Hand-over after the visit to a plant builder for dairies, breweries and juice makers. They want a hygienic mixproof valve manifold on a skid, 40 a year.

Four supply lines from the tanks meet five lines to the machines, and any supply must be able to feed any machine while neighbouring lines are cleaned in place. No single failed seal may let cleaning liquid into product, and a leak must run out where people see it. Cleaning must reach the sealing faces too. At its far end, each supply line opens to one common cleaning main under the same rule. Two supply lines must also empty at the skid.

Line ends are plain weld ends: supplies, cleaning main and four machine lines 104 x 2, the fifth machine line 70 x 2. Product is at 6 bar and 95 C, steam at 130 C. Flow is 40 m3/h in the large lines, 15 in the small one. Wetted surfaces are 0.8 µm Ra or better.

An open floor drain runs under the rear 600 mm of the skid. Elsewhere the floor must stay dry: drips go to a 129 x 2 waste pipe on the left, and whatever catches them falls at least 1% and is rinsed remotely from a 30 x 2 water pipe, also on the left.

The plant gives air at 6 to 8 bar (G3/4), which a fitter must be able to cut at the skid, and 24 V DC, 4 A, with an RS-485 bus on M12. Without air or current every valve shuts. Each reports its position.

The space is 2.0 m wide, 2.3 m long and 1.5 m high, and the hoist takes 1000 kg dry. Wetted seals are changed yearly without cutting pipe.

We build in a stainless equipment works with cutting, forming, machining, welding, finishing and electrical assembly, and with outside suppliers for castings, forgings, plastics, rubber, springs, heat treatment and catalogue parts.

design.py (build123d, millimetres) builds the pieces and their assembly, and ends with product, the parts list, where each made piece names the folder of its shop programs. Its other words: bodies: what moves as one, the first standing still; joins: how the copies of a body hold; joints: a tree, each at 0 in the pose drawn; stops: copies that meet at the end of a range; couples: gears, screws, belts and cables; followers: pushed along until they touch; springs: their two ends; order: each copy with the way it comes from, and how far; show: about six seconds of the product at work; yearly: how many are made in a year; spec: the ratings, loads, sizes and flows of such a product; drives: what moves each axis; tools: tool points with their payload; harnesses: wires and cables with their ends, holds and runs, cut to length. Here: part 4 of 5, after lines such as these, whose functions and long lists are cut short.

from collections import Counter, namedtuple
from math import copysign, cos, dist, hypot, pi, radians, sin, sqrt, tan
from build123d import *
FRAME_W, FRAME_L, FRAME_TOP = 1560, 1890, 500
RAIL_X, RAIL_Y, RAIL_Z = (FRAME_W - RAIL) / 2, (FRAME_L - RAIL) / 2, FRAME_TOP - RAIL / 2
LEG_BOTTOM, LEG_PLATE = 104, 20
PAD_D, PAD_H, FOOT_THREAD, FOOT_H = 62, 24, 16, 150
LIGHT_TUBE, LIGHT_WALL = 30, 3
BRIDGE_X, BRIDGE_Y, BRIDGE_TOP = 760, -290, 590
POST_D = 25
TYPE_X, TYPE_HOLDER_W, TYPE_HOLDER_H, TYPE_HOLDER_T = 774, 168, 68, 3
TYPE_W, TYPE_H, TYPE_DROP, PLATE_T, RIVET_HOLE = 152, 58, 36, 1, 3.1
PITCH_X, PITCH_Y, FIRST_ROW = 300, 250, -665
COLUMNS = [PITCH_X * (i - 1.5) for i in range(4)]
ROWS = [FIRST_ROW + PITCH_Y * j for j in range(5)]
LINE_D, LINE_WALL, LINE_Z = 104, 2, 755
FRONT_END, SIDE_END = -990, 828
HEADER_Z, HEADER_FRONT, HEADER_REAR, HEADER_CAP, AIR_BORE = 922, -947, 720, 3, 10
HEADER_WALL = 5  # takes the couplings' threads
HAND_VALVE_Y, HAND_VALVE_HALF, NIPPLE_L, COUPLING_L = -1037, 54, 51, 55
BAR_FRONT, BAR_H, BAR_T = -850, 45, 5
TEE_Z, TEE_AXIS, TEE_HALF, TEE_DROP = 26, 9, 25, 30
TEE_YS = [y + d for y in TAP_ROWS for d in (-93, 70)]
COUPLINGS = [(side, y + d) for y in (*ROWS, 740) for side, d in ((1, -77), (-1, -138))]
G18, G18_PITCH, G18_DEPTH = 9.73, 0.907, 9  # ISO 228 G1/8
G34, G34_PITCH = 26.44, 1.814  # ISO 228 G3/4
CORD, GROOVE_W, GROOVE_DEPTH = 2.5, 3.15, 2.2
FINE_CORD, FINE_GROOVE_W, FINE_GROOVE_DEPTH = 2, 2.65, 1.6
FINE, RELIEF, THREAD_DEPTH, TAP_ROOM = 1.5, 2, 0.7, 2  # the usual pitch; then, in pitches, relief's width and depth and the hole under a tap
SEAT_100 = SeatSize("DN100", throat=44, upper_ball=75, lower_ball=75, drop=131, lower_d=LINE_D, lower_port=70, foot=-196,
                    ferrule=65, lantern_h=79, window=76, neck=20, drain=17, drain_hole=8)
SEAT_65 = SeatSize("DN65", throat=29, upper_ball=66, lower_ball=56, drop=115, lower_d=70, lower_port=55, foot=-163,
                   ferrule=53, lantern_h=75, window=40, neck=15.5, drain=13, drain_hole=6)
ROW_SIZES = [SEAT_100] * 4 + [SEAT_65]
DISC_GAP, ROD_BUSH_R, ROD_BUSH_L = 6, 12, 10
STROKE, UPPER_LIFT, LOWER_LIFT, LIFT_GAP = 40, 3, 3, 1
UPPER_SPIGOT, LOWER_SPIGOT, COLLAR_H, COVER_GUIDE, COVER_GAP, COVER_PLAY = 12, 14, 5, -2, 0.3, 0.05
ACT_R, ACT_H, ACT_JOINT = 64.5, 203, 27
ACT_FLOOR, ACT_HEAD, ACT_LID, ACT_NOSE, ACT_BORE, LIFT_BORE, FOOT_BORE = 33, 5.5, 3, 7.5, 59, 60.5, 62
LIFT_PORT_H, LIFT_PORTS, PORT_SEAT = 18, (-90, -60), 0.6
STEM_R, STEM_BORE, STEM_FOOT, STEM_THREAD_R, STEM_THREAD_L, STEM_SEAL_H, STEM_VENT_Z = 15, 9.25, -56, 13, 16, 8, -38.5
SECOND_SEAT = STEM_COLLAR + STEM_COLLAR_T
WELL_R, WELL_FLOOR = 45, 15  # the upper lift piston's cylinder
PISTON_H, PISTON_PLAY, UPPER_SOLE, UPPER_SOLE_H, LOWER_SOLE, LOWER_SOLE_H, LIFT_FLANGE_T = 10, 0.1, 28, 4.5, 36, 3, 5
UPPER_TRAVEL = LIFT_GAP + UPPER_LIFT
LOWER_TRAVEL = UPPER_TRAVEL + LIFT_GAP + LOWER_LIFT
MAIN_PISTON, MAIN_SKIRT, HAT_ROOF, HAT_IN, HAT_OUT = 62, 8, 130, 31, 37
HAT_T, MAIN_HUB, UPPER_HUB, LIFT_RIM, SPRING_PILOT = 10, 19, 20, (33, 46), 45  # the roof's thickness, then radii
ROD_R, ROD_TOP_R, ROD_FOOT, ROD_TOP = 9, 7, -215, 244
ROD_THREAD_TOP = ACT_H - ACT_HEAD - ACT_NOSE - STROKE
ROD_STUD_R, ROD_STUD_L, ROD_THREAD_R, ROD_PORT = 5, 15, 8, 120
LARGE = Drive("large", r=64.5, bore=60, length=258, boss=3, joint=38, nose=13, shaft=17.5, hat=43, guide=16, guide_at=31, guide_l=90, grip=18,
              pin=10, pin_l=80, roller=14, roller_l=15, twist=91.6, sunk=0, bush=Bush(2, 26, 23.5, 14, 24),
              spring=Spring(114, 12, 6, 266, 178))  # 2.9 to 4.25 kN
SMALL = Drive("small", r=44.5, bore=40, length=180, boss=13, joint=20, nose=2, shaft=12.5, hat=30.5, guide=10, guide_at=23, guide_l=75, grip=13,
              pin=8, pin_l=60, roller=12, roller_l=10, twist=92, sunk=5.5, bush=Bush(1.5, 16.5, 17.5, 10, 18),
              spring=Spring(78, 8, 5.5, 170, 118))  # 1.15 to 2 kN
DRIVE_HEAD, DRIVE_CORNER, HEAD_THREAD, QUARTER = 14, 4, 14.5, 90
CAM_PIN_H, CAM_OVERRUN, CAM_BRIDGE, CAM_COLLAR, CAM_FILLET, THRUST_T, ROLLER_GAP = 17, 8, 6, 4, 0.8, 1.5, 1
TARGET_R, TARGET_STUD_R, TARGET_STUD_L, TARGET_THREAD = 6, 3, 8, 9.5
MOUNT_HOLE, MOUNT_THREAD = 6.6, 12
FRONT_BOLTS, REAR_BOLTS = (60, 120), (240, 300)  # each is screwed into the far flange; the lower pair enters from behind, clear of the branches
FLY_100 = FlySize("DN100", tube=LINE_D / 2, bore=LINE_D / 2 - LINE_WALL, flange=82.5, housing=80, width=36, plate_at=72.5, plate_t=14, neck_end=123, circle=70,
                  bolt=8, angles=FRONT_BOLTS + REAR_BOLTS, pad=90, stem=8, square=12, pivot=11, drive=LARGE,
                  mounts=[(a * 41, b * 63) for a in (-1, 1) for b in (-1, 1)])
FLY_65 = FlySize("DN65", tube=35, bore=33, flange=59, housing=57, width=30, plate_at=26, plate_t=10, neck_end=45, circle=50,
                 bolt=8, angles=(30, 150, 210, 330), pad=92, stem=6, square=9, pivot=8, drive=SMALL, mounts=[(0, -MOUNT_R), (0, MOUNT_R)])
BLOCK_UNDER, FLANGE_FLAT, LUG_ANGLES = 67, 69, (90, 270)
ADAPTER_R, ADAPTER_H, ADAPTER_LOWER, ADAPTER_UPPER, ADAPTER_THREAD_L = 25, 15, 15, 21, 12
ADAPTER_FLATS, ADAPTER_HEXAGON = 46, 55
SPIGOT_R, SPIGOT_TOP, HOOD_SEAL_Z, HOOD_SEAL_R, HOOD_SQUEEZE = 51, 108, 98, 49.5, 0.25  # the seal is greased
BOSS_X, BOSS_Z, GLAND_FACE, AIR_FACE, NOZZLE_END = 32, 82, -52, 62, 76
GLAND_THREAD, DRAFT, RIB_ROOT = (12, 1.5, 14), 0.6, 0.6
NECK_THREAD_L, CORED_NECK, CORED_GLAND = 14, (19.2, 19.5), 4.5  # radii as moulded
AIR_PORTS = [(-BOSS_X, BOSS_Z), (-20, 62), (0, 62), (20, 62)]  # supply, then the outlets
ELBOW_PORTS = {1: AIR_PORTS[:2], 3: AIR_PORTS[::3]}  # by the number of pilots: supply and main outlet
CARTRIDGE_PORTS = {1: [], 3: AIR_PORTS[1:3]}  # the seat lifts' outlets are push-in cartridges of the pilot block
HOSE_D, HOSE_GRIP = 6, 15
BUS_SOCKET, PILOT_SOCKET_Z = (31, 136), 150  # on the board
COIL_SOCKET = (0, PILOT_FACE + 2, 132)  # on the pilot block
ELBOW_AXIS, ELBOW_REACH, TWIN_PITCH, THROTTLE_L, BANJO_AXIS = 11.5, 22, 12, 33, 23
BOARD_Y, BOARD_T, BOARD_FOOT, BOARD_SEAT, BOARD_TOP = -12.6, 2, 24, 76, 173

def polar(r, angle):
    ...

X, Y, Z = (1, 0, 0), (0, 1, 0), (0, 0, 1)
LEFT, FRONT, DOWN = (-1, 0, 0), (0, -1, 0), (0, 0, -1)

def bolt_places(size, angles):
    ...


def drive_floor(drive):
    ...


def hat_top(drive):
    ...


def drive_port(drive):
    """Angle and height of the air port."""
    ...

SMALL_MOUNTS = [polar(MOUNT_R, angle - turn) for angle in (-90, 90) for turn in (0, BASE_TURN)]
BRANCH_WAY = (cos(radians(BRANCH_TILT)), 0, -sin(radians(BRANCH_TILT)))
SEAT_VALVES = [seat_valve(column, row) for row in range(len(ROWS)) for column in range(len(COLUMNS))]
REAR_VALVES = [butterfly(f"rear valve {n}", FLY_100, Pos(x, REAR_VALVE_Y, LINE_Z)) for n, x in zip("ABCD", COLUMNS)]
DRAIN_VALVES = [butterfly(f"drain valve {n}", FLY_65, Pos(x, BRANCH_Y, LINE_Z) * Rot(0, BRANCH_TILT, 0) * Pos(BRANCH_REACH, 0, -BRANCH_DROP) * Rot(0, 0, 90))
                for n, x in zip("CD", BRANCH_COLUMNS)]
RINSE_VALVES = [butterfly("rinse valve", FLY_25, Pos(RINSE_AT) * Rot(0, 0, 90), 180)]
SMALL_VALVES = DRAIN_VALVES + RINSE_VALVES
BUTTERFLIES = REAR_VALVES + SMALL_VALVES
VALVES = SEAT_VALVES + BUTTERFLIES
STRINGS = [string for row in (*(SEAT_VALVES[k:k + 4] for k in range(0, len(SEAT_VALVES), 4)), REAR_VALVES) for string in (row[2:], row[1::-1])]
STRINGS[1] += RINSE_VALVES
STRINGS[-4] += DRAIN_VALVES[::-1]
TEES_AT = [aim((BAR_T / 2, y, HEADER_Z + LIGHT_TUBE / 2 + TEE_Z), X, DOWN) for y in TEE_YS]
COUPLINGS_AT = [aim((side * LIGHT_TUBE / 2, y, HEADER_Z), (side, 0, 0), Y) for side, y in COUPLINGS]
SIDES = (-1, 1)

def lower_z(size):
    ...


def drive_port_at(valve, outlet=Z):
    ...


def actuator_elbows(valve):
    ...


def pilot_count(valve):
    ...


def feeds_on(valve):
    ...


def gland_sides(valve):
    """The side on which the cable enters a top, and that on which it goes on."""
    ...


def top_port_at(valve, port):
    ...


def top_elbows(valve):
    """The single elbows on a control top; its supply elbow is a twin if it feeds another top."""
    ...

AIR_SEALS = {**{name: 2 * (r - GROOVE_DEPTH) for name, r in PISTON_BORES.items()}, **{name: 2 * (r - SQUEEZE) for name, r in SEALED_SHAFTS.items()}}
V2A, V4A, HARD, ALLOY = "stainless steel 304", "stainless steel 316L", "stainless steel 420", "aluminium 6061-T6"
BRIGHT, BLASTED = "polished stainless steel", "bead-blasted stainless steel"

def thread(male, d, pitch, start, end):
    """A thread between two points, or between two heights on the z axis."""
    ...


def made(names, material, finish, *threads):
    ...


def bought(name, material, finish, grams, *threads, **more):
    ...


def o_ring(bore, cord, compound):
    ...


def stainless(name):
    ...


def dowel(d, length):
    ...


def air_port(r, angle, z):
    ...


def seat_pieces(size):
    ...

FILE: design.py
def drive_pieces(drive):
    n, top, crown, bush = drive.name, hat_top(drive) - drive_floor(drive), drive.length + drive.boss, drive.bush
    mounts = [thread(False, 6, 1, (x, y, 0), (x, y, MOUNT_THREAD)) for x, y in SMALL_MOUNTS if drive is SMALL]
    return {
        **made(f"Drive base {n}", V2A, BRIGHT, air_port(drive.r - 1, *drive_port(drive)), *mounts),
        **made(f"Drive cylinder {n}", V2A, BRIGHT),
        **made(f"Drive head {n}", V2A, BRIGHT, thread(False, 2 * ADAPTER_LOWER, FINE, crown, crown - HEAD_THREAD)),
        **made(f"Drive piston {n}", ALLOY, "aluminium", thread(False, 2 * TARGET_STUD_R, 1, top, top - TARGET_THREAD)),
        **made(f"Cam shaft {n}", HARD, "stainless steel"),
        **made(f"Target rod {n}", V2A, "stainless steel", thread(True, 2 * TARGET_STUD_R, 1, 0, -TARGET_STUD_L)),
        **made(f"Drive spring {n}", "spring steel", "black paint"),
        f"Cam pin {n}": dowel(drive.pin, drive.pin_l),
        f"Cam roller {n}": bought(f"needle bearing HK{drive.pin:02d}{drive.roller_l}, {drive.pin} x {drive.roller} x {drive.roller_l}",
                                  "bearing steel 100Cr6", "steel", 6 if drive is LARGE else 3),
        f"Guide pin {n}": dowel(drive.guide, drive.guide_l),
        f"Cam bush {n}": bought(f"PTFE-lined flanged bush ISO 3547 {2 * drive.shaft:g} x {2 * (drive.shaft + bush.wall):g} x {bush.length}",
                                "phosphor bronze", "bronze", 55 if drive is LARGE else 20),
        f"Thrust washer {n}": bought(f"PTFE-lined thrust washer ISO 6525 {2 * bush.washer_bore} x {2 * bush.washer} x {THRUST_T}",
                                     "phosphor bronze", "bronze", 14 if drive is LARGE else 8),
    }


def pilot_block(pilots, grams):
    ports = [thread(False, G18, G18_PITCH, (x, AIR_FACE, z), (x, AIR_FACE - G18_DEPTH, z)) for x, z in ELBOW_PORTS[pilots]]
    return bought(f"pilot block with {pilots} x 3/2 solenoid valve 24 V 0.8 W, 8 bar", "PA6-GF30", "black plastic", grams, *ports)


def bolt_threads(size, angles, start, length):
    return [thread(False, size.bolt, 1.25, (x, start, z), (x, start + length, z)) for x, z in bolt_places(size, angles)]


FOOT = "levelling foot M16 x 150 with lock nut, pad 62"
G18_STUD = thread(True, G18, G18_PITCH, 0, -6)
ADAPTER_THREADS = (thread(True, 2 * ADAPTER_LOWER, FINE, -ADAPTER_H, -ADAPTER_H - ADAPTER_THREAD_L),
                   thread(True, 2 * ADAPTER_UPPER, 2, 0, ADAPTER_THREAD_L))
HOOD_THREAD = (2 * SPIGOT_R, 2, HOOD_SEAL_Z + 2, SPIGOT_TOP)

PIECES = {
    **made("End rail, Side rail, Cross member, Leg, Bridge leg, Bridge, Sign holder, Type holder, Type plate", V2A, BLASTED),
    **made("Tray floor, Tray end wall, Tray side wall, Tray outlet wall, Tray outlet, Outlet end, Drip pan, Tray tab", V2A, BLASTED),
    **made("Header post, Header end cap, Collector stay", V2A, BLASTED),
    **made("Leg plate", V2A, BLASTED, thread(False, FOOT_THREAD, 2, 0, LEG_PLATE)),
    **made("Air header", V2A, BLASTED, *(thread(False, G18, G18_PITCH, (s * LIGHT_TUBE / 2, y - HEADER_FRONT, 0),
                                                (s * (LIGHT_TUBE / 2 - HEADER_WALL), y - HEADER_FRONT, 0)) for s, y in COUPLINGS)),
    **made("Cable rail", V2A, BLASTED, *(thread(False, 5, 0.8, (BAR_T / 2, y - BAR_FRONT, TEE_Z), (-BAR_T / 2, y - BAR_FRONT, TEE_Z)) for y in TEE_YS)),
    **made("Header nipple", V2A, BRIGHT, thread(True, G34, G34_PITCH, NIPPLE_L, NIPPLE_L - 18)),
    **made("Long post, Bridge post, Rinse hanger", V2A, BRIGHT),
    **made("Front tube, Upper spool, Rear tube, Branch tube, Rear header, Branch stub, Down tube, Splash bell, Rinse tube", V4A, BRIGHT),
    **made("Vent tube, Leak tube, Funnel, Collector, Collector spout, Collector cap", V4A, BRIGHT),
    **made("Header flange", V4A, BRIGHT, *bolt_threads(FLY_100, FRONT_BOLTS, FLY_100.plate_at, FLY_100.plate_t)),
    **made("Weld flange DN100", V4A, BRIGHT, *bolt_threads(FLY_100, REAR_BOLTS, FLY_100.plate_at, FLY_100.plate_t)),
    "Foot spindle": bought(FOOT, V2A, "stainless steel", 210, thread(True, FOOT_THREAD, 2, FOOT_H, PAD_H + 32)),
    "Foot pad": bought(FOOT, "PA6-GF30", "black plastic", 70),
    **made("Name plate", "aluminium 5052-H32", "#d3d5da paint"),
    "Rivet": stainless(f"RIVET 3x{TYPE_HOLDER_T + PLATE_T}"),
    "Drain bend": bought("weld bend DIN 11852 DN65, 60 degrees", V4A, BRIGHT, 285),
    "Hand valve body": bought("lockable vented three-piece ball valve G3/4", "stainless steel 316", "stainless steel", 765,
                              *(thread(False, G34, G34_PITCH, (0, s * HAND_VALVE_HALF, 0), (0, s * (HAND_VALVE_HALF - 17), 0)) for s in SIDES)),
    "Hand valve lever": bought("lockable vented three-piece ball valve G3/4", "stainless steel 316", "dark grey paint", 200),
    "Bus inlet": bought("moulded bus tee with M12 plug and socket, 4 poles, 4 A", "TPU", "black plastic", 30, thread(True, 5, 0.8, 0, -BAR_T)),
    "Bus tee": bought("moulded bus tee with M12 socket, 4 poles, 4 A", "TPU", "black plastic", 25, thread(True, 5, 0.8, 0, -BAR_T)),
    "Bus end": bought("moulded bus tee with M12 socket and 120 ohm terminator, 4 poles, 4 A", "TPU", "black plastic", 25, thread(True, 5, 0.8, 0, -BAR_T)),
    "Air coupling": bought("self-sealing air coupling G1/8, push-in 6", V2A, "stainless steel", 45, G18_STUD),
    **seat_pieces(SEAT_100),
    **seat_pieces(SEAT_65),
    **made("Cylinder", V2A, "brushed stainless steel"),
    **made("Cylinder head", V2A, "brushed stainless steel", thread(False, 2 * ADAPTER_LOWER, FINE, ACT_H, ACT_H - ACT_HEAD - ACT_NOSE)),
    **made("Rod", V4A, "stainless steel", thread(True, 2 * ROD_STUD_R, FINE, ROD_FOOT, ROD_FOOT - ROD_STUD_L),
           thread(True, 2 * ROD_THREAD_R, FINE, HAT_ROOF, ROD_THREAD_TOP)),
    **made("Main piston", ALLOY, "aluminium", thread(False, 2 * ROD_THREAD_R, FINE, HAT_ROOF - MAIN_PISTON, ROD_THREAD_TOP - MAIN_PISTON)),
    **made("Hollow shaft", V2A, "stainless steel", thread(True, 2 * STEM_THREAD_R, FINE, STEM_FOOT, STEM_FOOT - STEM_THREAD_L)),
    **made("Upper lift piston, Lower lift piston", ALLOY, "aluminium"),
    **made("Main spring", "spring steel", "black paint"),  # phosphated and powder-coated, as are the drive springs
    **made("Second spring", "spring steel", "blackened steel"),
    **{name: o_ring(bore, CORD, "NBR") for name, bore in AIR_SEALS.items()},
    "Rod seal": o_ring(2 * ROD_R, FINE_CORD, "NBR"),
    "Rod bush": bought(f"steel-cased PTFE lip seal with guide band, {2 * ROD_R} x {2 * ROD_BUSH_R} x {ROD_BUSH_L}", "PTFE", "white plastic", 8),
    **made("Weld flange DN65, Weld flange DN25, Butterfly disc DN100, Butterfly disc DN65, Butterfly disc DN25", V4A, BRIGHT),
    **made("Stem DN100, Stem DN65, Stem DN25", "stainless steel 17-4PH", BRIGHT),
    **made("Housing DN100", V4A, BRIGHT,
           *(thread(False, 6, 1, (x, y, FLY_100.pad), (x, y, FLY_100.pad - MOUNT_THREAD)) for x, y in FLY_100.mounts)),
    **made("Housing DN65", V4A, BRIGHT, *bolt_threads(FLY_65, LUG_ANGLES, -FLY_65.width / 2, FLY_65.width)),
    **made("Housing DN25", V4A, BRIGHT),
    **made("Liner DN100, Liner DN65, Liner DN25", "rubber EPDM", "black rubber"),
    **made("Pointer", "PA12", "#1c4fd0 plastic"),
    **drive_pieces(LARGE),
    **drive_pieces(SMALL),
    "Flange bolt DN100": stainless("ISO4017 M8x170"),
    "Flange bolt DN65": stainless("ISO4017 M8x80"),
    "Flange nut DN65": stainless("ISO4032 M8"),
    "Lug screw": stainless("ISO4017 M8x30"),
    "Flange bolt DN25": stainless("ISO4017 M6x75"),
    "Flange nut DN25": stainless("ISO4032 M6"),
    "Drive screw": stainless("ISO4017 M6x16"),  # with a locking patch to DIN 267-28
    **made("Adapter", V2A, BRIGHT, *ADAPTER_THREADS, air_port(ADAPTER_FLATS / 2, -90, -ADAPTER_H / 2)),
    **made("Plain adapter, Hexagon adapter", V2A, BRIGHT, *ADAPTER_THREADS),
    **made("Top base", "PA6-GF30", "#2e2f31 plastic", thread(False, 2 * ADAPTER_UPPER, 2, 0, NECK_THREAD_L), thread(True, *HOOD_THREAD),
           *(thread(False, *GLAND_THREAD[:2], (s * BOSS_X, GLAND_FACE, BOSS_Z), (s * BOSS_X, GLAND_FACE + GLAND_THREAD[2], BOSS_Z))
             for s in SIDES)),
    **made("Hood", "PC", "#cfcfd2 plastic", thread(False, *HOOD_THREAD)),
    **made("Lens", "PC", "#7fe88a plastic"),
    **made("Board", "FR4", "green paint"),  # solder mask under a clear varnish
    "Adapter seal": o_ring(2 * ROD_TOP_R, FINE_CORD, "NBR"),
    "Hood seal": o_ring(2 * HOOD_SEAL_R, FINE_CORD, "EPDM"),
    "Magnet": bought("ring magnet NdFeB 14 x 9 x 6", "magnet NdFeB", "nickel", 4),
    "Triple pilot block": pilot_block(3, 150),
    "Single pilot block": pilot_block(1, 90),
    "Gland": {"bought": "GLAND M12", "finish": "black plastic"},
    "Plugged gland": bought("cable gland M12 x 1.5 with sealing plug", "PA6", "black plastic", 5, thread(True, *GLAND_THREAD[:2], 0, -8)),
    "Air elbow": bought("swivel elbow G1/8, push-in 6", V2A, "stainless steel", 20, G18_STUD),
    "Top elbow": bought("swivel elbow G1/8 with collar 19, push-in 6", V2A, "stainless steel", 24, G18_STUD),
    "Twin elbow": bought("swivel elbow G1/8 with collar 19, 2 x push-in 6", V2A, "stainless steel", 36, G18_STUD),
    "Port plug": bought("screw plug DIN 910 G1/8", V2A, "stainless steel", 11, G18_STUD),
    "Throttle elbow": bought("banjo one-way throttle G1/8, push-in 6", V2A, "stainless steel", 45, G18_STUD),
    "Throttle": bought("one-way throttle G1/8, push-in 6", V2A, "stainless steel", 24, G18_STUD),
}


# ================================================================ which copies belong to which valve
def parts_list(valve):
    """Short name, piece and count of all that one valve has."""
    def each(names, count=1, suffix=""):
        return [(name, f"{name} {suffix}".strip(), count) for name in names.split(", ")]

    size = valve.size
    rows = each("Magnet, Top base, Hood, Lens, Hood seal, Board")
    rows += each("Air elbow", len(actuator_elbows(valve))) + each("Top elbow", len(top_elbows(valve)))
    rows += each("Twin elbow", feeds_on(valve)) + each("Gland", 1 + feeds_on(valve)) + each("Plugged gland", 1 - feeds_on(valve))
    rows += [("Adapter", "Hexagon adapter" if size is FLY_100 else "Plain adapter" if size is FLY_65 else "Adapter", 1),
             ("Pilot block", "Triple pilot block" if valve in SEAT_VALVES else "Single pilot block", 1)]
    if valve in SEAT_VALVES:
        rows += each("Body, Upper disc, Lower disc, Upper cover, Lower cover, Lantern, Upper seat seal, Lower seat seal", 1, size.name)
        rows += each("Clamp bolt half, Clamp nut half, Shaft seal, Guide ring", 2, size.name) + each("Stem seal", 2)
        rows += each("Cylinder, Cylinder head, Rod, Hollow shaft, Main piston, Upper lift piston, Lower lift piston, Main spring, Second spring")
        return rows + each("Rod bush, Rod seal, Main piston seal, Lower lift seal, Hub seal, Upper lift seal, Adapter seal, Throttle")
    rows += each("Housing, Liner, Butterfly disc, Stem", 1, size.name) + each("Drive screw", len(size.mounts))
    rows += each("Drive base, Drive cylinder, Drive piston, Cam shaft, Cam pin, Drive spring, Target rod, Cam shaft seal, Drive seal", 1, size.drive.name)
    rows += each("Drive head, Cam bush, Thrust washer", 1, size.drive.name) + each("Guide pin, Cam roller", 2, size.drive.name)
    if size is FLY_100:
        return rows + each("Weld flange", 1, size.name) + each("Flange bolt", 4, size.name) + each("Header flange, Vent tube, Leak tube")
    rows += each("Weld flange", 2, size.name) + each("Flange bolt, Flange nut", 4, size.name) + each("Throttle elbow")
    if size is FLY_65:
        return rows + each("Pointer, Branch tube, Branch stub, Drain bend, Down tube, Splash bell") + each("Lug screw", 4)
    return rows + each("Port plug")


def number_copies():
    used, kits = Counter(), {}
    for valve in VALVES:
        for short, piece, count in parts_list(valve):
            kits[valve.name, short] = [f"{piece}-{used[piece] + k + 1}" for k in range(count)]
            used[piece] += count
    return kits


KITS = number_copies()


def every(valve, *shorts):
    return [copy for short in shorts for copy in KITS.get((valve.name, short), [])]


def its(valve, short, k=0):
    return KITS[valve.name, short][k]


def run(piece, first, last, step=1):
    return [f"{piece}-{k}" for k in range(first, last + 1, step)]


def point(place, x=0, y=0, z=0):
    return [round(v, 3) for v in (place * Pos(x, y, z)).position]


def stem_way(valve):
    return [round(v, 6) for v in valve.at.z_axis.direction]


def crossing(column, row):
    return SEAT_VALVES[row * len(COLUMNS) + column]


def upper_line(column):
    """The copies of an upper line from front to rear."""
    tubes = [f"Front tube-{column + 1}", *run("Upper spool", column + 1, 16, 4)]
    pairs = [copy for row, tube in enumerate(tubes) for copy in (tube, its(crossing(column, row), "Body"))]
    return [*pairs, (run("Rear tube", 1, 2) + run("Branch tube", 1, 2))[column], its(REAR_VALVES[column], "Weld flange")]


def lower_line(row):
    """The copies of a lower line from left to right."""
    n, k = ROW_SIZES[row].name, ROW_SIZES[:row].count(ROW_SIZES[row])
    tubes = [f"Side tube {n}-{2 * k + 1}", *run(f"Lower spool {n}", 3 * k + 1, 3 * k + 3)]
    return [*(copy for column, tube in enumerate(tubes) for copy in (tube, its(crossing(column, row), "Body"))), f"Side tube {n}-{2 * k + 2}"]


UPPER_LINES = [upper_line(column) for column in range(len(COLUMNS))]
LOWER_LINES = [lower_line(row) for row in range(len(ROWS))]
Support = namedtuple("Support", "foot post holder tube")
SUPPORTS = [Support(*row) for row in zip(
    ["End rail-1"] * 4 + ["Cross member-1"] * 4 + run("Side rail", 1, 2) * 5 + ["Bridge-1"] * 4 + run("Side rail", 1, 2),
    run("Long post", 1, 10) + run("Short post DN100", 1, 8) + run("Bridge post", 1, 4) + run("Short post DN65", 1, 2),
    run("Pipe holder DN100", 1, 22) + run("Pipe holder DN65", 1, 2),
    [line[k] for k in (0, -2) for line in UPPER_LINES] + ["Rear header-1"] * 2 + [line[k] for line in LOWER_LINES[:-1] for k in (0, -1)]
    + [line[4] for line in UPPER_LINES] + [LOWER_LINES[-1][k] for k in (0, -1)])]
ON_BRIDGE = [s for s in SUPPORTS if s.foot == "Bridge-1"]
UNDER_HEADER = [s for s in SUPPORTS if s.tube == "Rear header-1"]
RINSE = RINSE_VALVES[0]
TEES = ["Bus inlet-1", *run("Bus tee", 1, len(TEE_YS) - 2), "Bus end-1"]


# ================================================================ joins
# The lines are TIG-welded by hand under purge gas, as no orbital head fits beside the bodies; their roots are dressed through the open mouths.
# Each actuator is closed in a press against its springs and laser-welded: it is never opened, and all wetted pieces come off it from outside.
# Before that weld its cylinder is turned until the adapter's port faces the front, or until the butterfly's disc stands shut.
def chain(*copies):
    return [[a, b, "weld"] for a, b in zip(copies, copies[1:])]


def onto(base, copies, how="weld"):
    return [[copy, base, how] for copy in copies]

def valve_joins(v):
    def sealed(*pairs):
        return [[*every(v, *pair), "glue"] for pair in pairs]

    joins = [[its(v, "Lens"), its(v, "Hood"), "weld"]]  # ultrasonic
    joins += sealed(("Top base", "Adapter"), ("Adapter", "Cylinder head" if v in SEAT_VALVES else "Drive head"))
    if v in SEAT_VALVES:
        joins += sealed(("Main piston", "Rod"), ("Upper disc", "Hollow shaft"), ("Lower disc", "Rod"))
        joins += chain(*every(v, "Cylinder head", "Cylinder", "Lantern"))
        for k, end in enumerate(("Upper", "Lower")):
            joins += [[*every(v, f"{end} seat seal", f"{end} disc"), "snap"], [its(v, "Shaft seal", k), its(v, f"{end} cover"), "snap"]]
        for k, held in ((0, "Body"), (0, "Lantern"), (1, "Body"), (1, "Lower cover")):
            joins += onto(its(v, held), [its(v, "Clamp bolt half", k), its(v, "Clamp nut half", k)], "clamp")
        return joins + [[its(v, "Magnet"), its(v, "Rod"), "glue"], [its(v, "Rod bush"), its(v, "Upper disc"), "press"]]
    joins += sealed(("Target rod", "Drive piston"))
    joins += [[its(v, "Cam pin"), its(v, "Drive piston"), "press"]]  # with compound, which makes the hole airtight
    joins += [[its(v, "Magnet"), its(v, "Target rod"), "glue"], *onto(its(v, "Drive head"), every(v, "Guide pin"), "press"),
              [its(v, "Cam bush"), its(v, "Drive base"), "press"], *chain(*every(v, "Drive head", "Drive cylinder", "Drive base"))]
    joins += [[its(v, "Liner"), its(v, "Housing"), "press"]]  # the stem also pins it and the flanges squeeze it
    if v.size is FLY_100:
        return joins + chain(its(v, "Header flange"), "Rear header-1") + onto(its(v, "Housing"), every(v, "Vent tube", "Leak tube"))
    if v.size is FLY_65:
        return (joins + chain(*every(v, "Branch tube", "Branch stub"), its(v, "Weld flange"))
                + chain(its(v, "Weld flange", 1), *every(v, "Drain bend", "Down tube", "Splash bell")))
    return joins + chain("Tray outlet wall-1", "Rinse tube-1", its(v, "Weld flange", 1)) + chain("Side rail-1", "Rinse hanger-1", "Rinse tube-1")


TRAY_WALLS = ["Tray end wall-1", "Tray side wall-1", "Tray end wall-2", "Tray outlet wall-1"]
JOINS = [
    *chain("End rail-1", "Side rail-2", "End rail-2", "Side rail-1", "End rail-1"),
    *chain("Side rail-1", "Cross member-1", "Side rail-2", "Bridge leg-2", "Bridge-1", "Bridge leg-1", "Side rail-1"),
    *(join for k in range(4) for join in onto(f"Leg-{k + 1}", [f"End rail-{k // 2 + 1}", f"Side rail-{k % 2 + 1}", f"Leg plate-{k + 1}"])),
    *chain("Sign holder-1", "End rail-1"), *chain("Type holder-1", "Side rail-2"), ["Name plate-1", "Sign holder-1", "glue"],
    *chain(*TRAY_WALLS, TRAY_WALLS[0]), *onto("Tray floor-1", [*TRAY_WALLS, "Tray outlet-1", "Outlet end-1"]),
    *chain("Drip pan-1", "Tray outlet wall-1", "Tray outlet-1", "Outlet end-1"),
    *(join for k in range(4) for join in chain(f"Tray end wall-{k // 2 + 1}", f"Tray tab-{k + 1}", ("End rail-1", "Cross member-1")[k // 2])),
    *(join for s in SUPPORTS for join in (*chain(s.foot, s.post, s.holder), [s.holder, s.tube, "clamp"])),
    *(join for line in UPPER_LINES + LOWER_LINES for join in chain(*line)),
    *onto("Collector-1", [*run("Funnel", 1, 4), "Collector spout-1", "Collector cap-1", *run("Collector stay", 1, 2)]),
    *onto("End rail-2", run("Collector stay", 1, 2)),
    *chain("End rail-1", "Header post-1", "Air header-1", "Header post-2", "Cross member-1"),
    *onto("Air header-1", ["Header nipple-1", "Header end cap-1", "Cable rail-1"]),
    *(join for v in VALVES for join in valve_joins(v)),
]

# ================================================================ what moves
AIR = 0.6  # N/mm2
MAIN_FORCE = round(AIR * pi * (ACT_BORE**2 - STEM_R**2 - ROD_TOP_R**2))
UPPER_LIFT_FORCE = round(AIR * pi * (WELL_R**2 - STEM_R**2))
LOWER_LIFT_FORCE = round(AIR * pi * (LIFT_BORE**2 - UPPER_HUB**2))
BODIES = {"skid": ["End rail-1"], "air lever": ["Hand valve lever-1"]}
JOINTS = [{"name": "air shut-off", "type": "hinge", "on": "skid", "moves": "air lever", "at": [0, HAND_VALVE_Y, HEADER_Z], "axis": Z,
           "range": [-QUARTER, 0], "holds_by": ["Hand valve body-1", "Hand valve lever-1"]}]
STOPS, FOLLOWERS, COUPLES, SPRINGS, DRIVES = [], [], [], [], []


def drive_force(drive):
    return round(AIR * pi * drive.bore**2)


def moving(valve, joint, kind, reach, *shorts, start=0, **more):
    """Lists a body of one valve with its joint, and gives the name of both."""
    name = f"{valve.name} {joint}"
    BODIES[name] = every(valve, *shorts)
    JOINTS.append({"name": name, "type": kind, "on": "skid", "moves": name, "at": point(valve.actuator), "axis": stem_way(valve),
                   "range": [start, reach], **more})
    return name


for v in SEAT_VALVES:
    stroke = moving(v, "stroke", "slide", STROKE, "Lower disc", "Lower seat seal", "Rod", "Main piston", "Main piston seal", "Magnet")
    upper_lift = moving(v, "upper lift", "slide", UPPER_TRAVEL, "Upper lift piston", "Upper lift seal")
    BODIES[upper_lift].append(its(v, "Stem seal", 1))
    # the upper disc rests on its seat until the lower disc carries it, or its lift piston has closed the gap under the shaft's collar
    upper = moving(v, "upper disc", "slide", STROKE - DISC_GAP, "Upper disc", "Upper seat seal", "Rod bush", "Hollow shaft", "Rod seal",
                   start=-LIFT_GAP, on=upper_lift)
    lower_lift = moving(v, "lower lift", "slide", LOWER_TRAVEL, "Lower lift piston", "Lower lift seal", "Hub seal", on=upper_lift,
                        after={stroke: LOWER_LIFT})
    STOPS += [{"joint": joint, "at": at, "between": every(v, *pair)} for joint, at, *pair in (
        (stroke, 0, "Lower disc", "Body"), (stroke, STROKE, "Main piston", "Cylinder head"),
        (upper_lift, 0, "Upper lift piston", "Lantern"), (upper_lift, UPPER_TRAVEL, "Upper lift piston", "Cylinder"),
        (lower_lift, 0, "Lower lift piston", "Upper lift piston"), (lower_lift, LOWER_TRAVEL, "Lower lift piston", "Cylinder"))]
    FOLLOWERS += [{"joint": upper, "between": every(v, "Upper disc", "Lower disc", "Body"), "toward": -1}]
    SPRINGS += [{"copy": its(v, "Main spring"), "from": [stroke, point(v.actuator, z=MAIN_PISTON + MAIN_SKIRT)],
                 "to": ["skid", point(v.actuator, z=ACT_H - ACT_HEAD)]},
                {"copy": its(v, "Second spring"), "from": [upper, point(v.actuator, z=SECOND_SEAT)], "to": [stroke, point(v.actuator, z=HAT_ROOF)]}]
    DRIVES += [{"joint": stroke, "by": every(v, "Cylinder", "Main piston"), "rated": MAIN_FORCE, "peak": MAIN_FORCE, "speed": 20},
               {"joint": upper_lift, "by": every(v, "Lantern", "Upper lift piston"), "rated": UPPER_LIFT_FORCE, "peak": UPPER_LIFT_FORCE, "speed": 10},
               {"joint": lower_lift, "by": every(v, "Upper lift piston", "Lower lift piston"), "rated": LOWER_LIFT_FORCE, "peak": LOWER_LIFT_FORCE,
                "speed": 10}]

for v in BUTTERFLIES:
    drive = v.size.drive
    force = drive_force(drive)
    piston = moving(v, "piston", "slide", STROKE, "Drive piston", "Drive seal", "Cam pin", "Cam roller", "Target rod", "Magnet")
    disc = moving(v, "disc", "hinge", QUARTER, "Stem", "Butterfly disc", "Cam shaft", "Pointer")
    STOPS += [{"joint": piston, "at": 0, "between": every(v, "Drive piston", "Drive base")},
              {"joint": piston, "at": STROKE, "between": every(v, "Drive piston", "Drive head")}]
    COUPLES += [{"follows": disc, "drive": piston, "ratio": QUARTER / STROKE, "between": [its(v, "Cam shaft"), its(v, "Cam roller")],
                 "left": True, "starts": 2}]
    SPRINGS += [{"copy": its(v, "Drive spring"), "from": [piston, point(v.actuator, z=drive_floor(drive) + PISTON_H)],
                 "to": ["skid", point(v.actuator, z=drive.length - DRIVE_HEAD)]}]
    DRIVES += [{"joint": piston, "by": every(v, "Drive cylinder", "Drive piston"), "rated": force, "peak": force, "speed": 20}]


# ================================================================ order of assembly
LANE_END, LANE_Z = -820, 534  # clamps are brought in from the front, between the lines


def put(copies, way=None, travel=0):
    copies = [copies] if isinstance(copies, str) else copies
    return {"put": copies, "from": list(way), "travel": travel} if way else {"put": copies}


def group(name, *steps):
    return {"group": name, "steps": list(steps)}


def local(place, way):
    """A direction of a valve's own frame in the product's."""
    return [round(v, 6) for v in (place * Pos(way)).position - place.position]


def skid_steps():
    return [
        put("End rail-1"), put("Side rail-1", LEFT, 80), put("Side rail-2", X, 80), put("End rail-2", Y, 80), put("Cross member-1", Z, 80),
        put(run("Leg", 1, 4), DOWN, 30), put(run("Leg plate", 1, 4), DOWN, 30),
        group("tray", put("Tray floor-1"), put("Tray outlet-1", DOWN, 80), put("Outlet end-1", DOWN, 80), put("Tray end wall-1", FRONT, 50),
              put("Tray end wall-2", Y, 50), put("Tray side wall-1", X, 50), put("Tray outlet wall-1", LEFT, 60),
              put(run("Tray tab", 1, 2), FRONT, 20), put(run("Tray tab", 3, 4), Y, 20), put("Rinse tube-1", LEFT, 20),
              put(its(RINSE, "Weld flange", 1), LEFT, 20), put("Drip pan-1", LEFT, 20)),
        put("@tray", DOWN, 100), {"put": ["Rinse hanger-1"], "path": [[0, 80, 0], [-120, 0, 0]]},
        put(run("Bridge leg", 1, 2), Z, 30), put("Bridge-1", Z, 30), put([s.post for s in SUPPORTS], Z, 30),
        put([s.holder for s in SUPPORTS if s not in ON_BRIDGE + UNDER_HEADER], Z, 30),
        put("Sign holder-1", Z, 30), put("Type holder-1", X, 30), put(run("Collector stay", 1, 2), Z, 20),
        group("collector", put("Collector-1"), put("Collector spout-1", X, 40), put("Collector cap-1", LEFT, 20), put(run("Funnel", 1, 4), Z, 20)),
        put("@collector", Z, 40),
    ]


def line_steps():
    steps = [put([line[0] for line in LOWER_LINES], LEFT, 320)]
    steps += [put([line[k] for line in LOWER_LINES], X, 20) for k in range(1, 8)]
    steps += [put([line[-1] for line in LOWER_LINES], X, 320), put([line[k] for line in UPPER_LINES for k in (2, 6, 8)], Z, 130)]
    for s in ON_BRIDGE:
        steps += [group(f"{s.tube} with holder", put(s.tube), put(s.holder, Y, 90)), put(f"@{s.tube} with holder", Z, 130)]
    steps += [put([line[0] for line in UPPER_LINES], FRONT, 280), put([line[-2] for line in UPPER_LINES], Y, 80),
              put([line[-1] for line in UPPER_LINES], Y, 20),
              put(run("Branch stub", 1, 2), BRANCH_WAY, 30), put([its(v, "Weld flange") for v in DRAIN_VALVES], BRANCH_WAY, 20),
              put(run("Header post", 1, 2), Z, 30),
              group("air header", put("Air header-1"), put("Header end cap-1", Y, 20),
                    put("Header nipple-1", FRONT, 20), put("Cable rail-1", Z, 20)),
              put("@air header", Z, 30)]
    return steps


def header_steps():
    """The rear header is welded up on spacers of the wafers' width, and then drawn squarely against their liners.
    To take a wafer out, its two holders are opened and it is eased back again."""
    left, right = (s.holder for s in UNDER_HEADER)
    return [group("rear header", put("Rear header-1"), put(run("Header flange", 1, 4), FRONT, 60), put(left, LEFT, 100), put(right, X, 100)),
            put("@rear header", Y, 80), *(put(every(v, "Flange bolt")[2:], Y, 175) for v in REAR_VALVES),
            *({"put": every(v, "Flange bolt")[:2], "path": [[0, -175, 0], [0, 0, 520]]} for v in REAR_VALVES)]


def fitting_steps():
    return [*(put([f"Foot spindle-{k}", f"Foot pad-{k}"], DOWN, 60) for k in range(1, 5)),
            put("Name plate-1", FRONT, 20), put("Type plate-1", X, 20), put(run("Rivet", 1, 4), X, 20),
            put(["Hand valve body-1", "Hand valve lever-1"], FRONT, 60), put(TEES, X, 20),
            put(run("Air coupling", 1, len(COUPLINGS), 2), X, 20), put(run("Air coupling", 2, len(COUPLINGS), 2), LEFT, 20)]


def valve_steps(v):
    """One valve: its small groups, its insert or wafer with the actuator, and its top."""
    def fit(short, way=None, travel=0, k=0, frame=v.at):
        copy = f"@{v.name} {short[1:]}" if short[0] == "@" else its(v, short, k)
        return put(copy, way and local(frame, way), travel)

    def aside(name, *steps):
        return group(f"{v.name} {name}", *steps)

    def beside_pipe(copies, angles, travel, out=72):
        """Bolts or nuts that come from the side, one by one, and then along the pipe."""
        return [{"put": [copy], "path": [local(v.at, (0, travel, 0)), local(v.at, (copysign(out, x + 1) - x, 0, 0))]}
                for copy, (x, _) in zip(copies, bolt_places(v.size, angles))]

    if v in SEAT_VALVES:
        x, y, _ = v.at.position
        halves, to_front = (("Clamp bolt half", -1), ("Clamp nut half", 1)), [0, LANE_END - y, 0]
        to_gap = [copysign(PITCH_X, x) - x, PITCH_Y / 2 * (1 if BRIDGE_Y < y < ROWS[-1] else -1), 0]
        steps = [
            aside("upper cover", fit("Upper cover"), fit("Guide ring", Z, 25), fit("Shaft seal", DOWN, 12)),
            aside("lower cover", fit("Lower cover"), fit("Guide ring", Z, 25, 1), fit("Shaft seal", Z, 12, 1)),
            aside("upper disc set", fit("Upper disc"), fit("Rod bush", DOWN, 15), fit("Upper seat seal", DOWN, 12)),
            aside("lower disc set", fit("Lower disc"), fit("Lower seat seal", Z, 12)),
            aside("upper piston", fit("Upper lift piston"), fit("Upper lift seal", DOWN, 15), fit("Stem seal", DOWN, 15, 1)),
            aside("lower piston", fit("Lower lift piston"), fit("Lower lift seal", DOWN, 12), fit("Hub seal", DOWN, 12)),
            aside("hollow shaft", fit("Hollow shaft"), fit("Rod seal", Z, 12)),
            aside("main piston", fit("Main piston"), fit("Main piston seal", DOWN, 12), fit("Rod", DOWN, 200), fit("Magnet", Z, 12)),
            aside("cylinder", fit("Cylinder"), fit("Cylinder head", Z, 20)),
            aside("insert", fit("Lantern"), fit("Stem seal", Z, 30), fit("@upper piston", Z, 25), fit("@lower piston", Z, 25),
                  fit("@hollow shaft", Z, 140), fit("Second spring", Z, 20), fit("@main piston", Z, 370), fit("Main spring", Z, 180),
                  fit("@cylinder", Z, 230), fit("@upper cover", DOWN, 190), fit("@upper disc set", DOWN, 180), fit("@lower disc set", DOWN, 30),
                  *(fit("Air elbow", (*polar(1, angle), 0), 15, k) for k, angle in enumerate(LIFT_PORTS))),
            {"put": [f"@{v.name} lower cover"], "path": [[0, 0, -LOWER_SPIGOT - 6], to_gap, [0, 0, 400]]},
            *({"put": [its(v, half, 1)], "path": [[side * 60, 0, 0], [0, 0, LANE_Z - LINE_Z - v.size.foot], to_front]} for half, side in halves),
            fit("@insert", Z, 320),
            *({"put": [its(v, half)], "path": [[side * 80, 0, 0], to_front, [-side * 25, 0, 0]]} for half, side in halves),
            aside("mounting set", fit("Adapter"), fit("Adapter seal", DOWN, 10)),
            fit("@mounting set", Z, 60), fit("Throttle", FRONT, 45),
        ]
    else:
        size = v.size
        tubes = [fit(short, LEFT, 20) for short in ("Leak tube", "Vent tube") if size is FLY_100]
        steps = [
            aside("drive piston", fit("Drive piston"), fit("Drive seal", DOWN, 12), fit("Target rod", Z, 15), fit("Magnet", Z, 12)),
            aside("drive cylinder", fit("Drive cylinder"), fit("Drive head", Z, 30),
                  put(every(v, "Guide pin"), local(v.at, DOWN), size.drive.length)),
            aside("actuator", fit("Drive base"), fit("Cam bush", DOWN, 40), fit("Cam shaft seal", Z, 15), fit("Cam shaft", DOWN, 140),
                  fit("Cam roller", FRONT, 30), fit("Cam roller", Y, 30, 1), fit("@drive piston", Z, 85), fit("Cam pin", Y, 110),
                  fit("Drive spring", Z, 250), fit("@drive cylinder", Z, 280),
                  fit("Air elbow" if size is FLY_100 else "Throttle elbow", Z, 15, frame=drive_port_at(v)), fit("Adapter", Z, 60)),
            aside("wafer", fit("Housing"), *tubes, fit("Liner", Y, 80), fit("Butterfly disc", Y, 80),
                  fit("Stem", Z, 165), fit("Thrust washer", Z, 20), *([fit("Pointer", Z, 35)] if size is FLY_65 else []),
                  fit("@actuator", Z, 40), put(every(v, "Drive screw"), local(v.at, Z if size is FLY_100 else DOWN), 18)),
        ]
        bolts, nuts, screws = every(v, "Flange bolt"), every(v, "Flange nut"), every(v, "Lug screw")
        if size is FLY_100:
            steps += [{"put": [f"@{v.name} wafer"], "path": [[0, 3, 0], [0, 0, 290]]}]
        elif size is FLY_65:
            steps += [fit("@wafer", Z, 125),
                      aside("outlet", fit("Weld flange", k=1), fit("Drain bend", FRONT, 20), put(its(v, "Down tube"), DOWN, 20),
                            put(its(v, "Splash bell"), DOWN, 30)),
                      fit("@outlet", X, 90), *beside_pipe(bolts, size.angles, -81, 100), *beside_pipe(nuts, size.angles, 9),
                      *beside_pipe(screws[:2], LUG_ANGLES, -30), *beside_pipe(screws[2:], LUG_ANGLES, 30)]
        else:
            steps += [fit("@wafer", Y, 40), fit("Weld flange", Y, 40), put(bolts, LEFT, 80), put(nuts, X, 12),
                      fit("Port plug", FRONT, 15, frame=v.top)]
    return steps + [
        aside("top", fit("Top base"),
              {"put": every(v, "Pilot block"), "path": [local(v.top, (0, -35, 0)), local(v.top, (0, 0, 60))]},
              put(every(v, "Top elbow", "Twin elbow"), local(v.top, Y), 25),
              put(every(v, "Gland", "Plugged gland"), local(v.top, FRONT), 15), fit("Hood seal", Z, 45), fit("Board", Z, 110)),
        fit("@top", Z, 85),
    ]


def hood_steps(v):
    """Hoods go on last, once the tops are wired."""
    return [group(f"{v.name} hood", put(its(v, "Hood")), put(its(v, "Lens"), stem_way(v), 10)), put(f"@{v.name} hood", stem_way(v), 85)]


ORDER = [*skid_steps(), *line_steps(), *fitting_steps(), *(step for v in REAR_VALVES for step in valve_steps(v)), *header_steps(),
         *(step for v in SMALL_VALVES + SEAT_VALVES for step in valve_steps(v)), *(step for v in VALVES for step in hood_steps(v))]

# Supplies, both from the plant: filtered air at 6 to 8 bar by the G3/4 hand valve; 24 V DC, 2.5 A, fused there at 4 A, and RS-485 by the first tee's M12 plug.
# Data and supply each have a twisted pair. The trunk, whose screen the plant earths, runs from tee to tee and ends in 120 ohm in the last.
# Each drop enters a top by one gland and goes on to its neighbour by the other; at 19200 baud these stubs need no terminator.
# In a top, the board reads the magnet by three Hall sensors and switches one or three 0.8 W pilot coils behind a 0.3 A fuse.
# PU hose 6 x 4 leads from the header's couplings to the tops' supply elbows, and from their outlets to the actuators' ports.
# The last top of each string has its second gland plugged. Without air or current, the springs shut every valve.
TOP_AMPS, COIL_AMPS, SLACK, TAIL, COIL_LEAD = 0.09, 0.035, 1.06, 66, 42
TRUNK_CABLE, DROP_CABLE = "grey 2x2x0.75 screened twisted pair cable", "grey 2x2x0.34 twisted pair cable"
HOSE = {"kind": "grey PU hose 6x4", "d": HOSE_D}
TOPS_ON = f"@{SEAT_VALVES[-1].name} top"
BUS_CORES = (("+24V", "brown"), ("A", "white"), ("GND", "blue"), ("B", "black"))  # IEC 61076-2-101, pins 1 to 4
# the seat lifts' hoses pass on both sides of the adapter and are tied to its throttle
Tie = namedtuple("Tie", "round at along")
TIE_X, TIE_Y, TIED_SLACK = 9, -50, 1.02
LEFT_TIE, RIGHT_TIE = (Tie("Throttle", (side * TIE_X, TIE_Y, -ADAPTER_H / 2), Y) for side in SIDES)
# where the fitter leads a hose, in its top's frame: to the two seat lifts, to the main ports, and up from a right and a left coupling
LIFT_WAYS = (((-20, 106, 36), (-20, 88, 8), (-26, 45, 0), (-29, 0, -5), LEFT_TIE, (-9, -80, -20), (-5, -82, -80)),
             ((0, 106, 36), (4, 88, 8), (22, 45, 0), (29, 0, -5), RIGHT_TIE, (12, -80, -20), (28, -78, -80)))
MAIN_WAY, REAR_WAY = ((50, 55, -5), (68, 0, -7), (62, -70, -7), (30, -100, -7)), ((-70, 40, -60), (-75, -30, -115), (-30, -75, -165))
AIR_DROPS = (((-55, -82, -160), (-85, -40, -100), (-70, 50, -30)), ((20, -135, -175), (-85, -75, -130), (-105, 20, -80), (-70, 80, -35)))
REAR_DROPS = (((-45, -106, -165), (-95, -55, -100), (-85, 50, -30)), ((20, -160, -175), (-80, -85, -130), (-100, 20, -70), (-60, 75, -15)))
# the small actuators' hoses in their banjo's frame, and the other lines to the drain valves in the skid's
DRAIN_LOOP = ((-150, -25, 18), (-60, 40, 25), (45, 52, 23), (72, 26, 23))
RINSE_LOOP = ((-150, 60, -10), (-60, 10, 40), (45, 0, 75), (72, 0, 49))
BUS_TO_DRAINS = {"drain valve D": [[530, 215, 1175], [780, 400, 1000], [850, 495, 953]],
                 "drain valve C": [[845, 625, 953], [780, 680, 968], [590, 600, 953], [555, 540, 950]]}
AIR_TO_DRAINS = {"drain valve D": [[470, 460, 1090], [630, 510, 998]], "drain valve C": [[610, 528, 1018], [470, 470, 998], [350, 495, 988]]}


def led(start, way, end, slack=SLACK, step=10):
    """The free length of a run that is led by some points, and the points; a tie among them parts it in two."""
    for k, tie in enumerate(way):
        if isinstance(tie, Tie):
            return [*led(start, way[:k], tie.at, TIED_SLACK, 5), "tie", *led(tie.at, way[k + 1:], end, TIED_SLACK, 5)]
    corners = [start, *way, end]
    return [step * round(slack * sum(map(dist, corners, corners[1:])) / step), *way]


def points(place, *spots):
    return [Tie(s.round, point(place, *s.at), local(place, s.along)) if isinstance(s, Tie) else point(place, *s) for s in spots]


def ties(v, way):
    return {"tie": {"tie": its(v, s.round), "at": s.at, "along": s.along} for s in way if isinstance(s, Tie)}


def bus_cable(kind, tops):
    cores = [[net, str(pin), str(pin), colour, round(tops * TOP_AMPS, 2) if pin % 2 else 0.03] for pin, (net, colour) in enumerate(BUS_CORES, 1)]
    return [{"kind": kind, "from": "from", "to": "to", "cores": cores}]


def trunk(k):
    ends = {key: {"on": TEES[k + step], "by": "mould", "at": point(TEES_AT[k + step], 0, side * TEE_HALF, TEE_AXIS), "out": [0, side, 0]}
            for key, step, side in (("from", 0, 1), ("to", 1, -1))}
    return {"name": f"trunk {k + 1}", "ends": ends, "runs": [["from", TEE_YS[k + 1] - TEE_YS[k] - 2 * TEE_HALF, "to"]],
            "cables": bus_cable(TRUNK_CABLE, sum(map(len, STRINGS[k + 1:])))}


Entry = namedtuple("Entry", "plug gland inside outside")


def cable_entry(v, k):
    """A top's inlet (0) or outlet gland, with the plug behind it and the way in front of it."""
    x = gland_sides(v)[k] * BOSS_X
    return Entry({"board": its(v, "Board"), "ref": "J1" if x < 0 else "J2", "fitted_in_place": True, "keyed": "either way round, as both are in parallel"},
                 {"by": its(v, "Gland", k), "at": point(v.top, x, GLAND_FACE - 7, BOSS_Z), "along": local(v.top, Y)},
                 point(v.top, x, BOARD_Y - 11, BOSS_Z + 7), point(v.top, x, GLAND_FACE - 45, BOSS_Z - 3))


def bus_drop(k, string):
    """From a tee up between the two middle lines to the string's first top."""
    v, left = string[0], k % 2
    entry, tee = cable_entry(v, 0), TEES_AT[k]
    way = [*points(tee, (-12, 0, 95)), *(points(tee, (-60, 0, 85)) if left else []), *points(v.top, (SIDES[left] * 55, -115, 55)), entry.outside]
    return {"name": f"bus to {v.name}", "after": TOPS_ON, "holds": {"gland": entry.gland},
            "ends": {"from": {"on": TEES[k], "by": "M12 4", "at": point(tee, z=TEE_DROP), "out": X, "row": Y}, "to": entry.plug},
            "runs": [["from", *led(point(tee, z=TEE_DROP + 40), way, entry.gland["at"]), "gland", TAIL, entry.inside, "to"]],
            "cables": bus_cable(DROP_CABLE, len(string))}


def bus_link(source, v, tops):
    """From one top's second gland to the next top."""
    leave, entry = cable_entry(source, 1), cable_entry(v, 0)
    way = [leave.outside, *detour(source, v, -120, 70), entry.outside]
    return {"name": f"bus to {v.name}", "after": TOPS_ON, "ends": {"from": leave.plug, "to": entry.plug},
            "holds": {"out": leave.gland, "in": entry.gland},
            "runs": [["from", TAIL, leave.inside, "out", *led(leave.gland["at"], way, entry.gland["at"]), "in", TAIL, entry.inside, "to"]],
            "cables": bus_cable(DROP_CABLE, tops)}


def detour(source, v, y, z):
    """The way from one top to the next, in front of them or behind."""
    if v in DRAIN_VALVES:
        return (AIR_TO_DRAINS if y > 0 else BUS_TO_DRAINS)[v.name]
    side = copysign(1, v.top.position.X)
    return points(source.top, (side * 75, y, z), (side * (PITCH_X - 75), y, z))


def coil_lead(v):
    """One flat lead serves both pilot blocks; the single one leaves its last two cores idle."""
    cores = [["VIN", "1", "1", "red", round(pilot_count(v) * COIL_AMPS, 3)], *([f"COIL{k}", str(k + 1), str(k + 1), "grey", COIL_AMPS] for k in (1, 2, 3))]
    return {"name": f"{v.name} coils", "after": its(v, "Board"),
            "ends": {"board": {"board": its(v, "Board"), "ref": "J3"},
                     "block": {"on": its(v, "Pilot block"), "by": "JST XH 4", "at": point(v.top, *COIL_SOCKET), "out": stem_way(v), "row": local(v.top, X)}},
            "runs": [["board", COIL_LEAD, point(v.top, 0, 18, PILOT_SOCKET_Z), "block"]],
            "cables": [{"kind": "ribbon 4-way", "from": "board", "to": "block", "cores": cores}]}


def fitting(copy, place, at, out):
    return {"on": copy, "by": "fitting", "at": point(place, *at), "out": local(place, out)}


def supply(v, outlet=0):
    copy = its(v, "Twin elbow") if feeds_on(v) else its(v, "Top elbow")
    return fitting(copy, top_port_at(v, AIR_PORTS[0]), (ELBOW_REACH, 0, ELBOW_AXIS + outlet * TWIN_PITCH), X)


def hose(name, start, way, end, v=None):
    first, last = ([round(at + 25 * out, 3) for at, out in zip(port["at"], port["out"])] for port in (start, end))
    return {"name": name, "ends": {"from": start, "to": end}, "holds": ties(v, way),
            "runs": [["from", *led(start["at"], [first, *way, last], end["at"]), "to"]], "cables": [{**HOSE, "from": "from", "to": "to"}]}


def air_drop(k, v):
    way = points(v.top, *(REAR_DROPS if v in REAR_VALVES else AIR_DROPS)[k % 2])
    return hose(f"air to {v.name}", fitting(f"Air coupling-{k + 1}", COUPLINGS_AT[k], (0, 0, COUPLING_L), Z), way, supply(v))


def valve_hoses(v):
    """From the top's outlets round the actuator to its ports."""
    main = fitting(its(v, "Top elbow", -1), top_elbows(v)[-1], (ELBOW_REACH, 0, ELBOW_AXIS), X)
    ports = [fitting(its(v, "Air elbow", k), place, (ELBOW_REACH, 0, ELBOW_AXIS), X) for k, place in enumerate(actuator_elbows(v))]
    if v in REAR_VALVES:
        return [hose(f"{v.name} air", main, points(v.top, *REAR_WAY), ports[0])]
    if v in SMALL_VALVES:
        banjo = drive_port_at(v, DOWN)
        way = points(banjo, *(RINSE_LOOP if v is RINSE else DRAIN_LOOP))
        return [hose(f"{v.name} air", main, way, fitting(its(v, "Throttle elbow"), banjo, (ELBOW_REACH, 0, BANJO_AXIS), X))]
    throttle = fitting(its(v, "Throttle"), v.top, (0, -ADAPTER_FLATS / 2 - THROTTLE_L, -ADAPTER_H / 2), FRONT)
    return [hose(f"{v.name} main air", main, points(v.top, *MAIN_WAY), throttle),
            *(hose(f"{v.name} {seat} lift air", fitting(its(v, "Pilot block"), v.top, (x, AIR_FACE, z), Y), points(v.top, *way), port, v)
              for seat, (x, z), way, port in zip(("upper", "lower"), CARTRIDGE_PORTS[3], LIFT_WAYS, ports))]


def rinse_loom(source):
    """Cable and hose hang behind the corner valve in one spiral wrap, and are tied across the post under its line."""
    leave, entry, post = cable_entry(source, 1), cable_entry(RINSE, 0), Pos(-RAIL_X, ROWS[0], FRAME_TOP + 33)
    ends = {"from": leave.plug, "to": entry.plug, "air from": supply(source, 1), "air to": supply(RINSE)}
    holds = {"out": leave.gland, "in": entry.gland, "wrap": {"at": point(source.top, -40, 64, -90), "along": Z},
             "post": {"tie": "Short post DN100-1", "at": point(post, y=POST_D / 2 + 7), "along": [3, 0, 2]}}

    def stretch(start, way, end):
        first, last = ({**ends, **holds}[key]["at"] for key in (start, end))
        return [start, *led(first, way, last), end]

    down = [leave.outside, *points(source.top, (-42, -98, 35), (-52, -40, 12), (-52, 40, -5))]
    across = [point(source.actuator, -45, 68, 0), *points(post, (190, 78, 210), (110, 72, 75), (50, 25, 22))]
    rising = [point(post, -50, 0, -20), *points(RINSE.top, (-70, -20, -138), (-36, -112, -28)), entry.outside]
    return {"name": "bus and air to rinse valve", "after": TOPS_ON, "ends": ends, "holds": holds,
            "runs": [["from", TAIL, leave.inside, *stretch("out", down, "wrap")],
                     stretch("air from", [point(source.top, -32, 85, 30)], "wrap"),
                     {"via": stretch("wrap", across, "post"), "cover": "grey spiral"},
                     stretch("post", [point(post, -45, -5, -15), point(RINSE.top, -45, 70, -88)], "air to"),
                     [*stretch("post", rising, "in"), TAIL, entry.inside, "to"]],
            "cables": [*bus_cable(DROP_CABLE, 1), {**HOSE, "from": "air from", "to": "air to"}]}


def string_lines(k, string):
    links = [(a, b) for a, b in zip(string, string[1:]) if b is not RINSE]
    return [bus_drop(k, string), *(bus_link(a, b, len(string) - n) for n, (a, b) in enumerate(links, 1)),
            air_drop(k, string[0]), *(hose(f"air to {b.name}", supply(a, 1), detour(a, b, 118, 0), supply(b)) for a, b in links)]


HARNESSES = [*map(trunk, range(len(TEES) - 1)), *(line for k, string in enumerate(STRINGS) for line in string_lines(k, string)),
             rinse_loom(crossing(0, 0)), *(line for v in VALVES for line in (coil_lead(v), *valve_hoses(v)))]

SHUT = {f"{v.name} stroke": 0 for v in SEAT_VALVES}
ROUTES = [{f"{crossing(column, (shift - column) % len(ROWS)).name} stroke": STROKE for column in range(len(COLUMNS))} for shift in range(len(ROWS))]
UPPER_LIFTS = [f"{v.name} upper lift" for v in SEAT_VALVES]
FLUSH = {f"{v.name} {joint}": reach for v in SEAT_VALVES for joint, reach in (("lower lift", LOWER_TRAVEL), ("stroke", LOWER_LIFT))}
PISTONS = [f"{v.name} piston" for v in BUTTERFLIES]
SHOW = [*({"move": {**SHUT, **routes}, "seconds": 1} for routes in ROUTES),
        {"move": {**SHUT, **dict.fromkeys(UPPER_LIFTS, UPPER_TRAVEL)}, "seconds": 0.5},
        {"move": {**dict.fromkeys(UPPER_LIFTS, 0), **dict.fromkeys(PISTONS, STROKE), **FLUSH}, "seconds": 1},
        {"move": {**dict.fromkeys([*PISTONS, *FLUSH], 0), "air shut-off": -QUARTER}, "seconds": 1}]

# ================================================================ ratings
PRODUCT_BAR, AIR_BAR_MOST, LIQUID_KG = 6, 8, 145


def flow(of, start, end, joint, line):
    """An open valve needs half the section of its line."""
    return {"of": of, "bar": PRODUCT_BAR, "in": start, "out": end, "open": {joint: STROKE}, "shut": {joint: 0}, "bore": round(2 * line.bore * sqrt(0.5))}


def front_mouth(column):
    return [COLUMNS[column], FRONT_END + 10, LINE_Z]


def side_mouth(row):
    return [SIDE_END - 10, ROWS[row], lower_z(ROW_SIZES[row])]
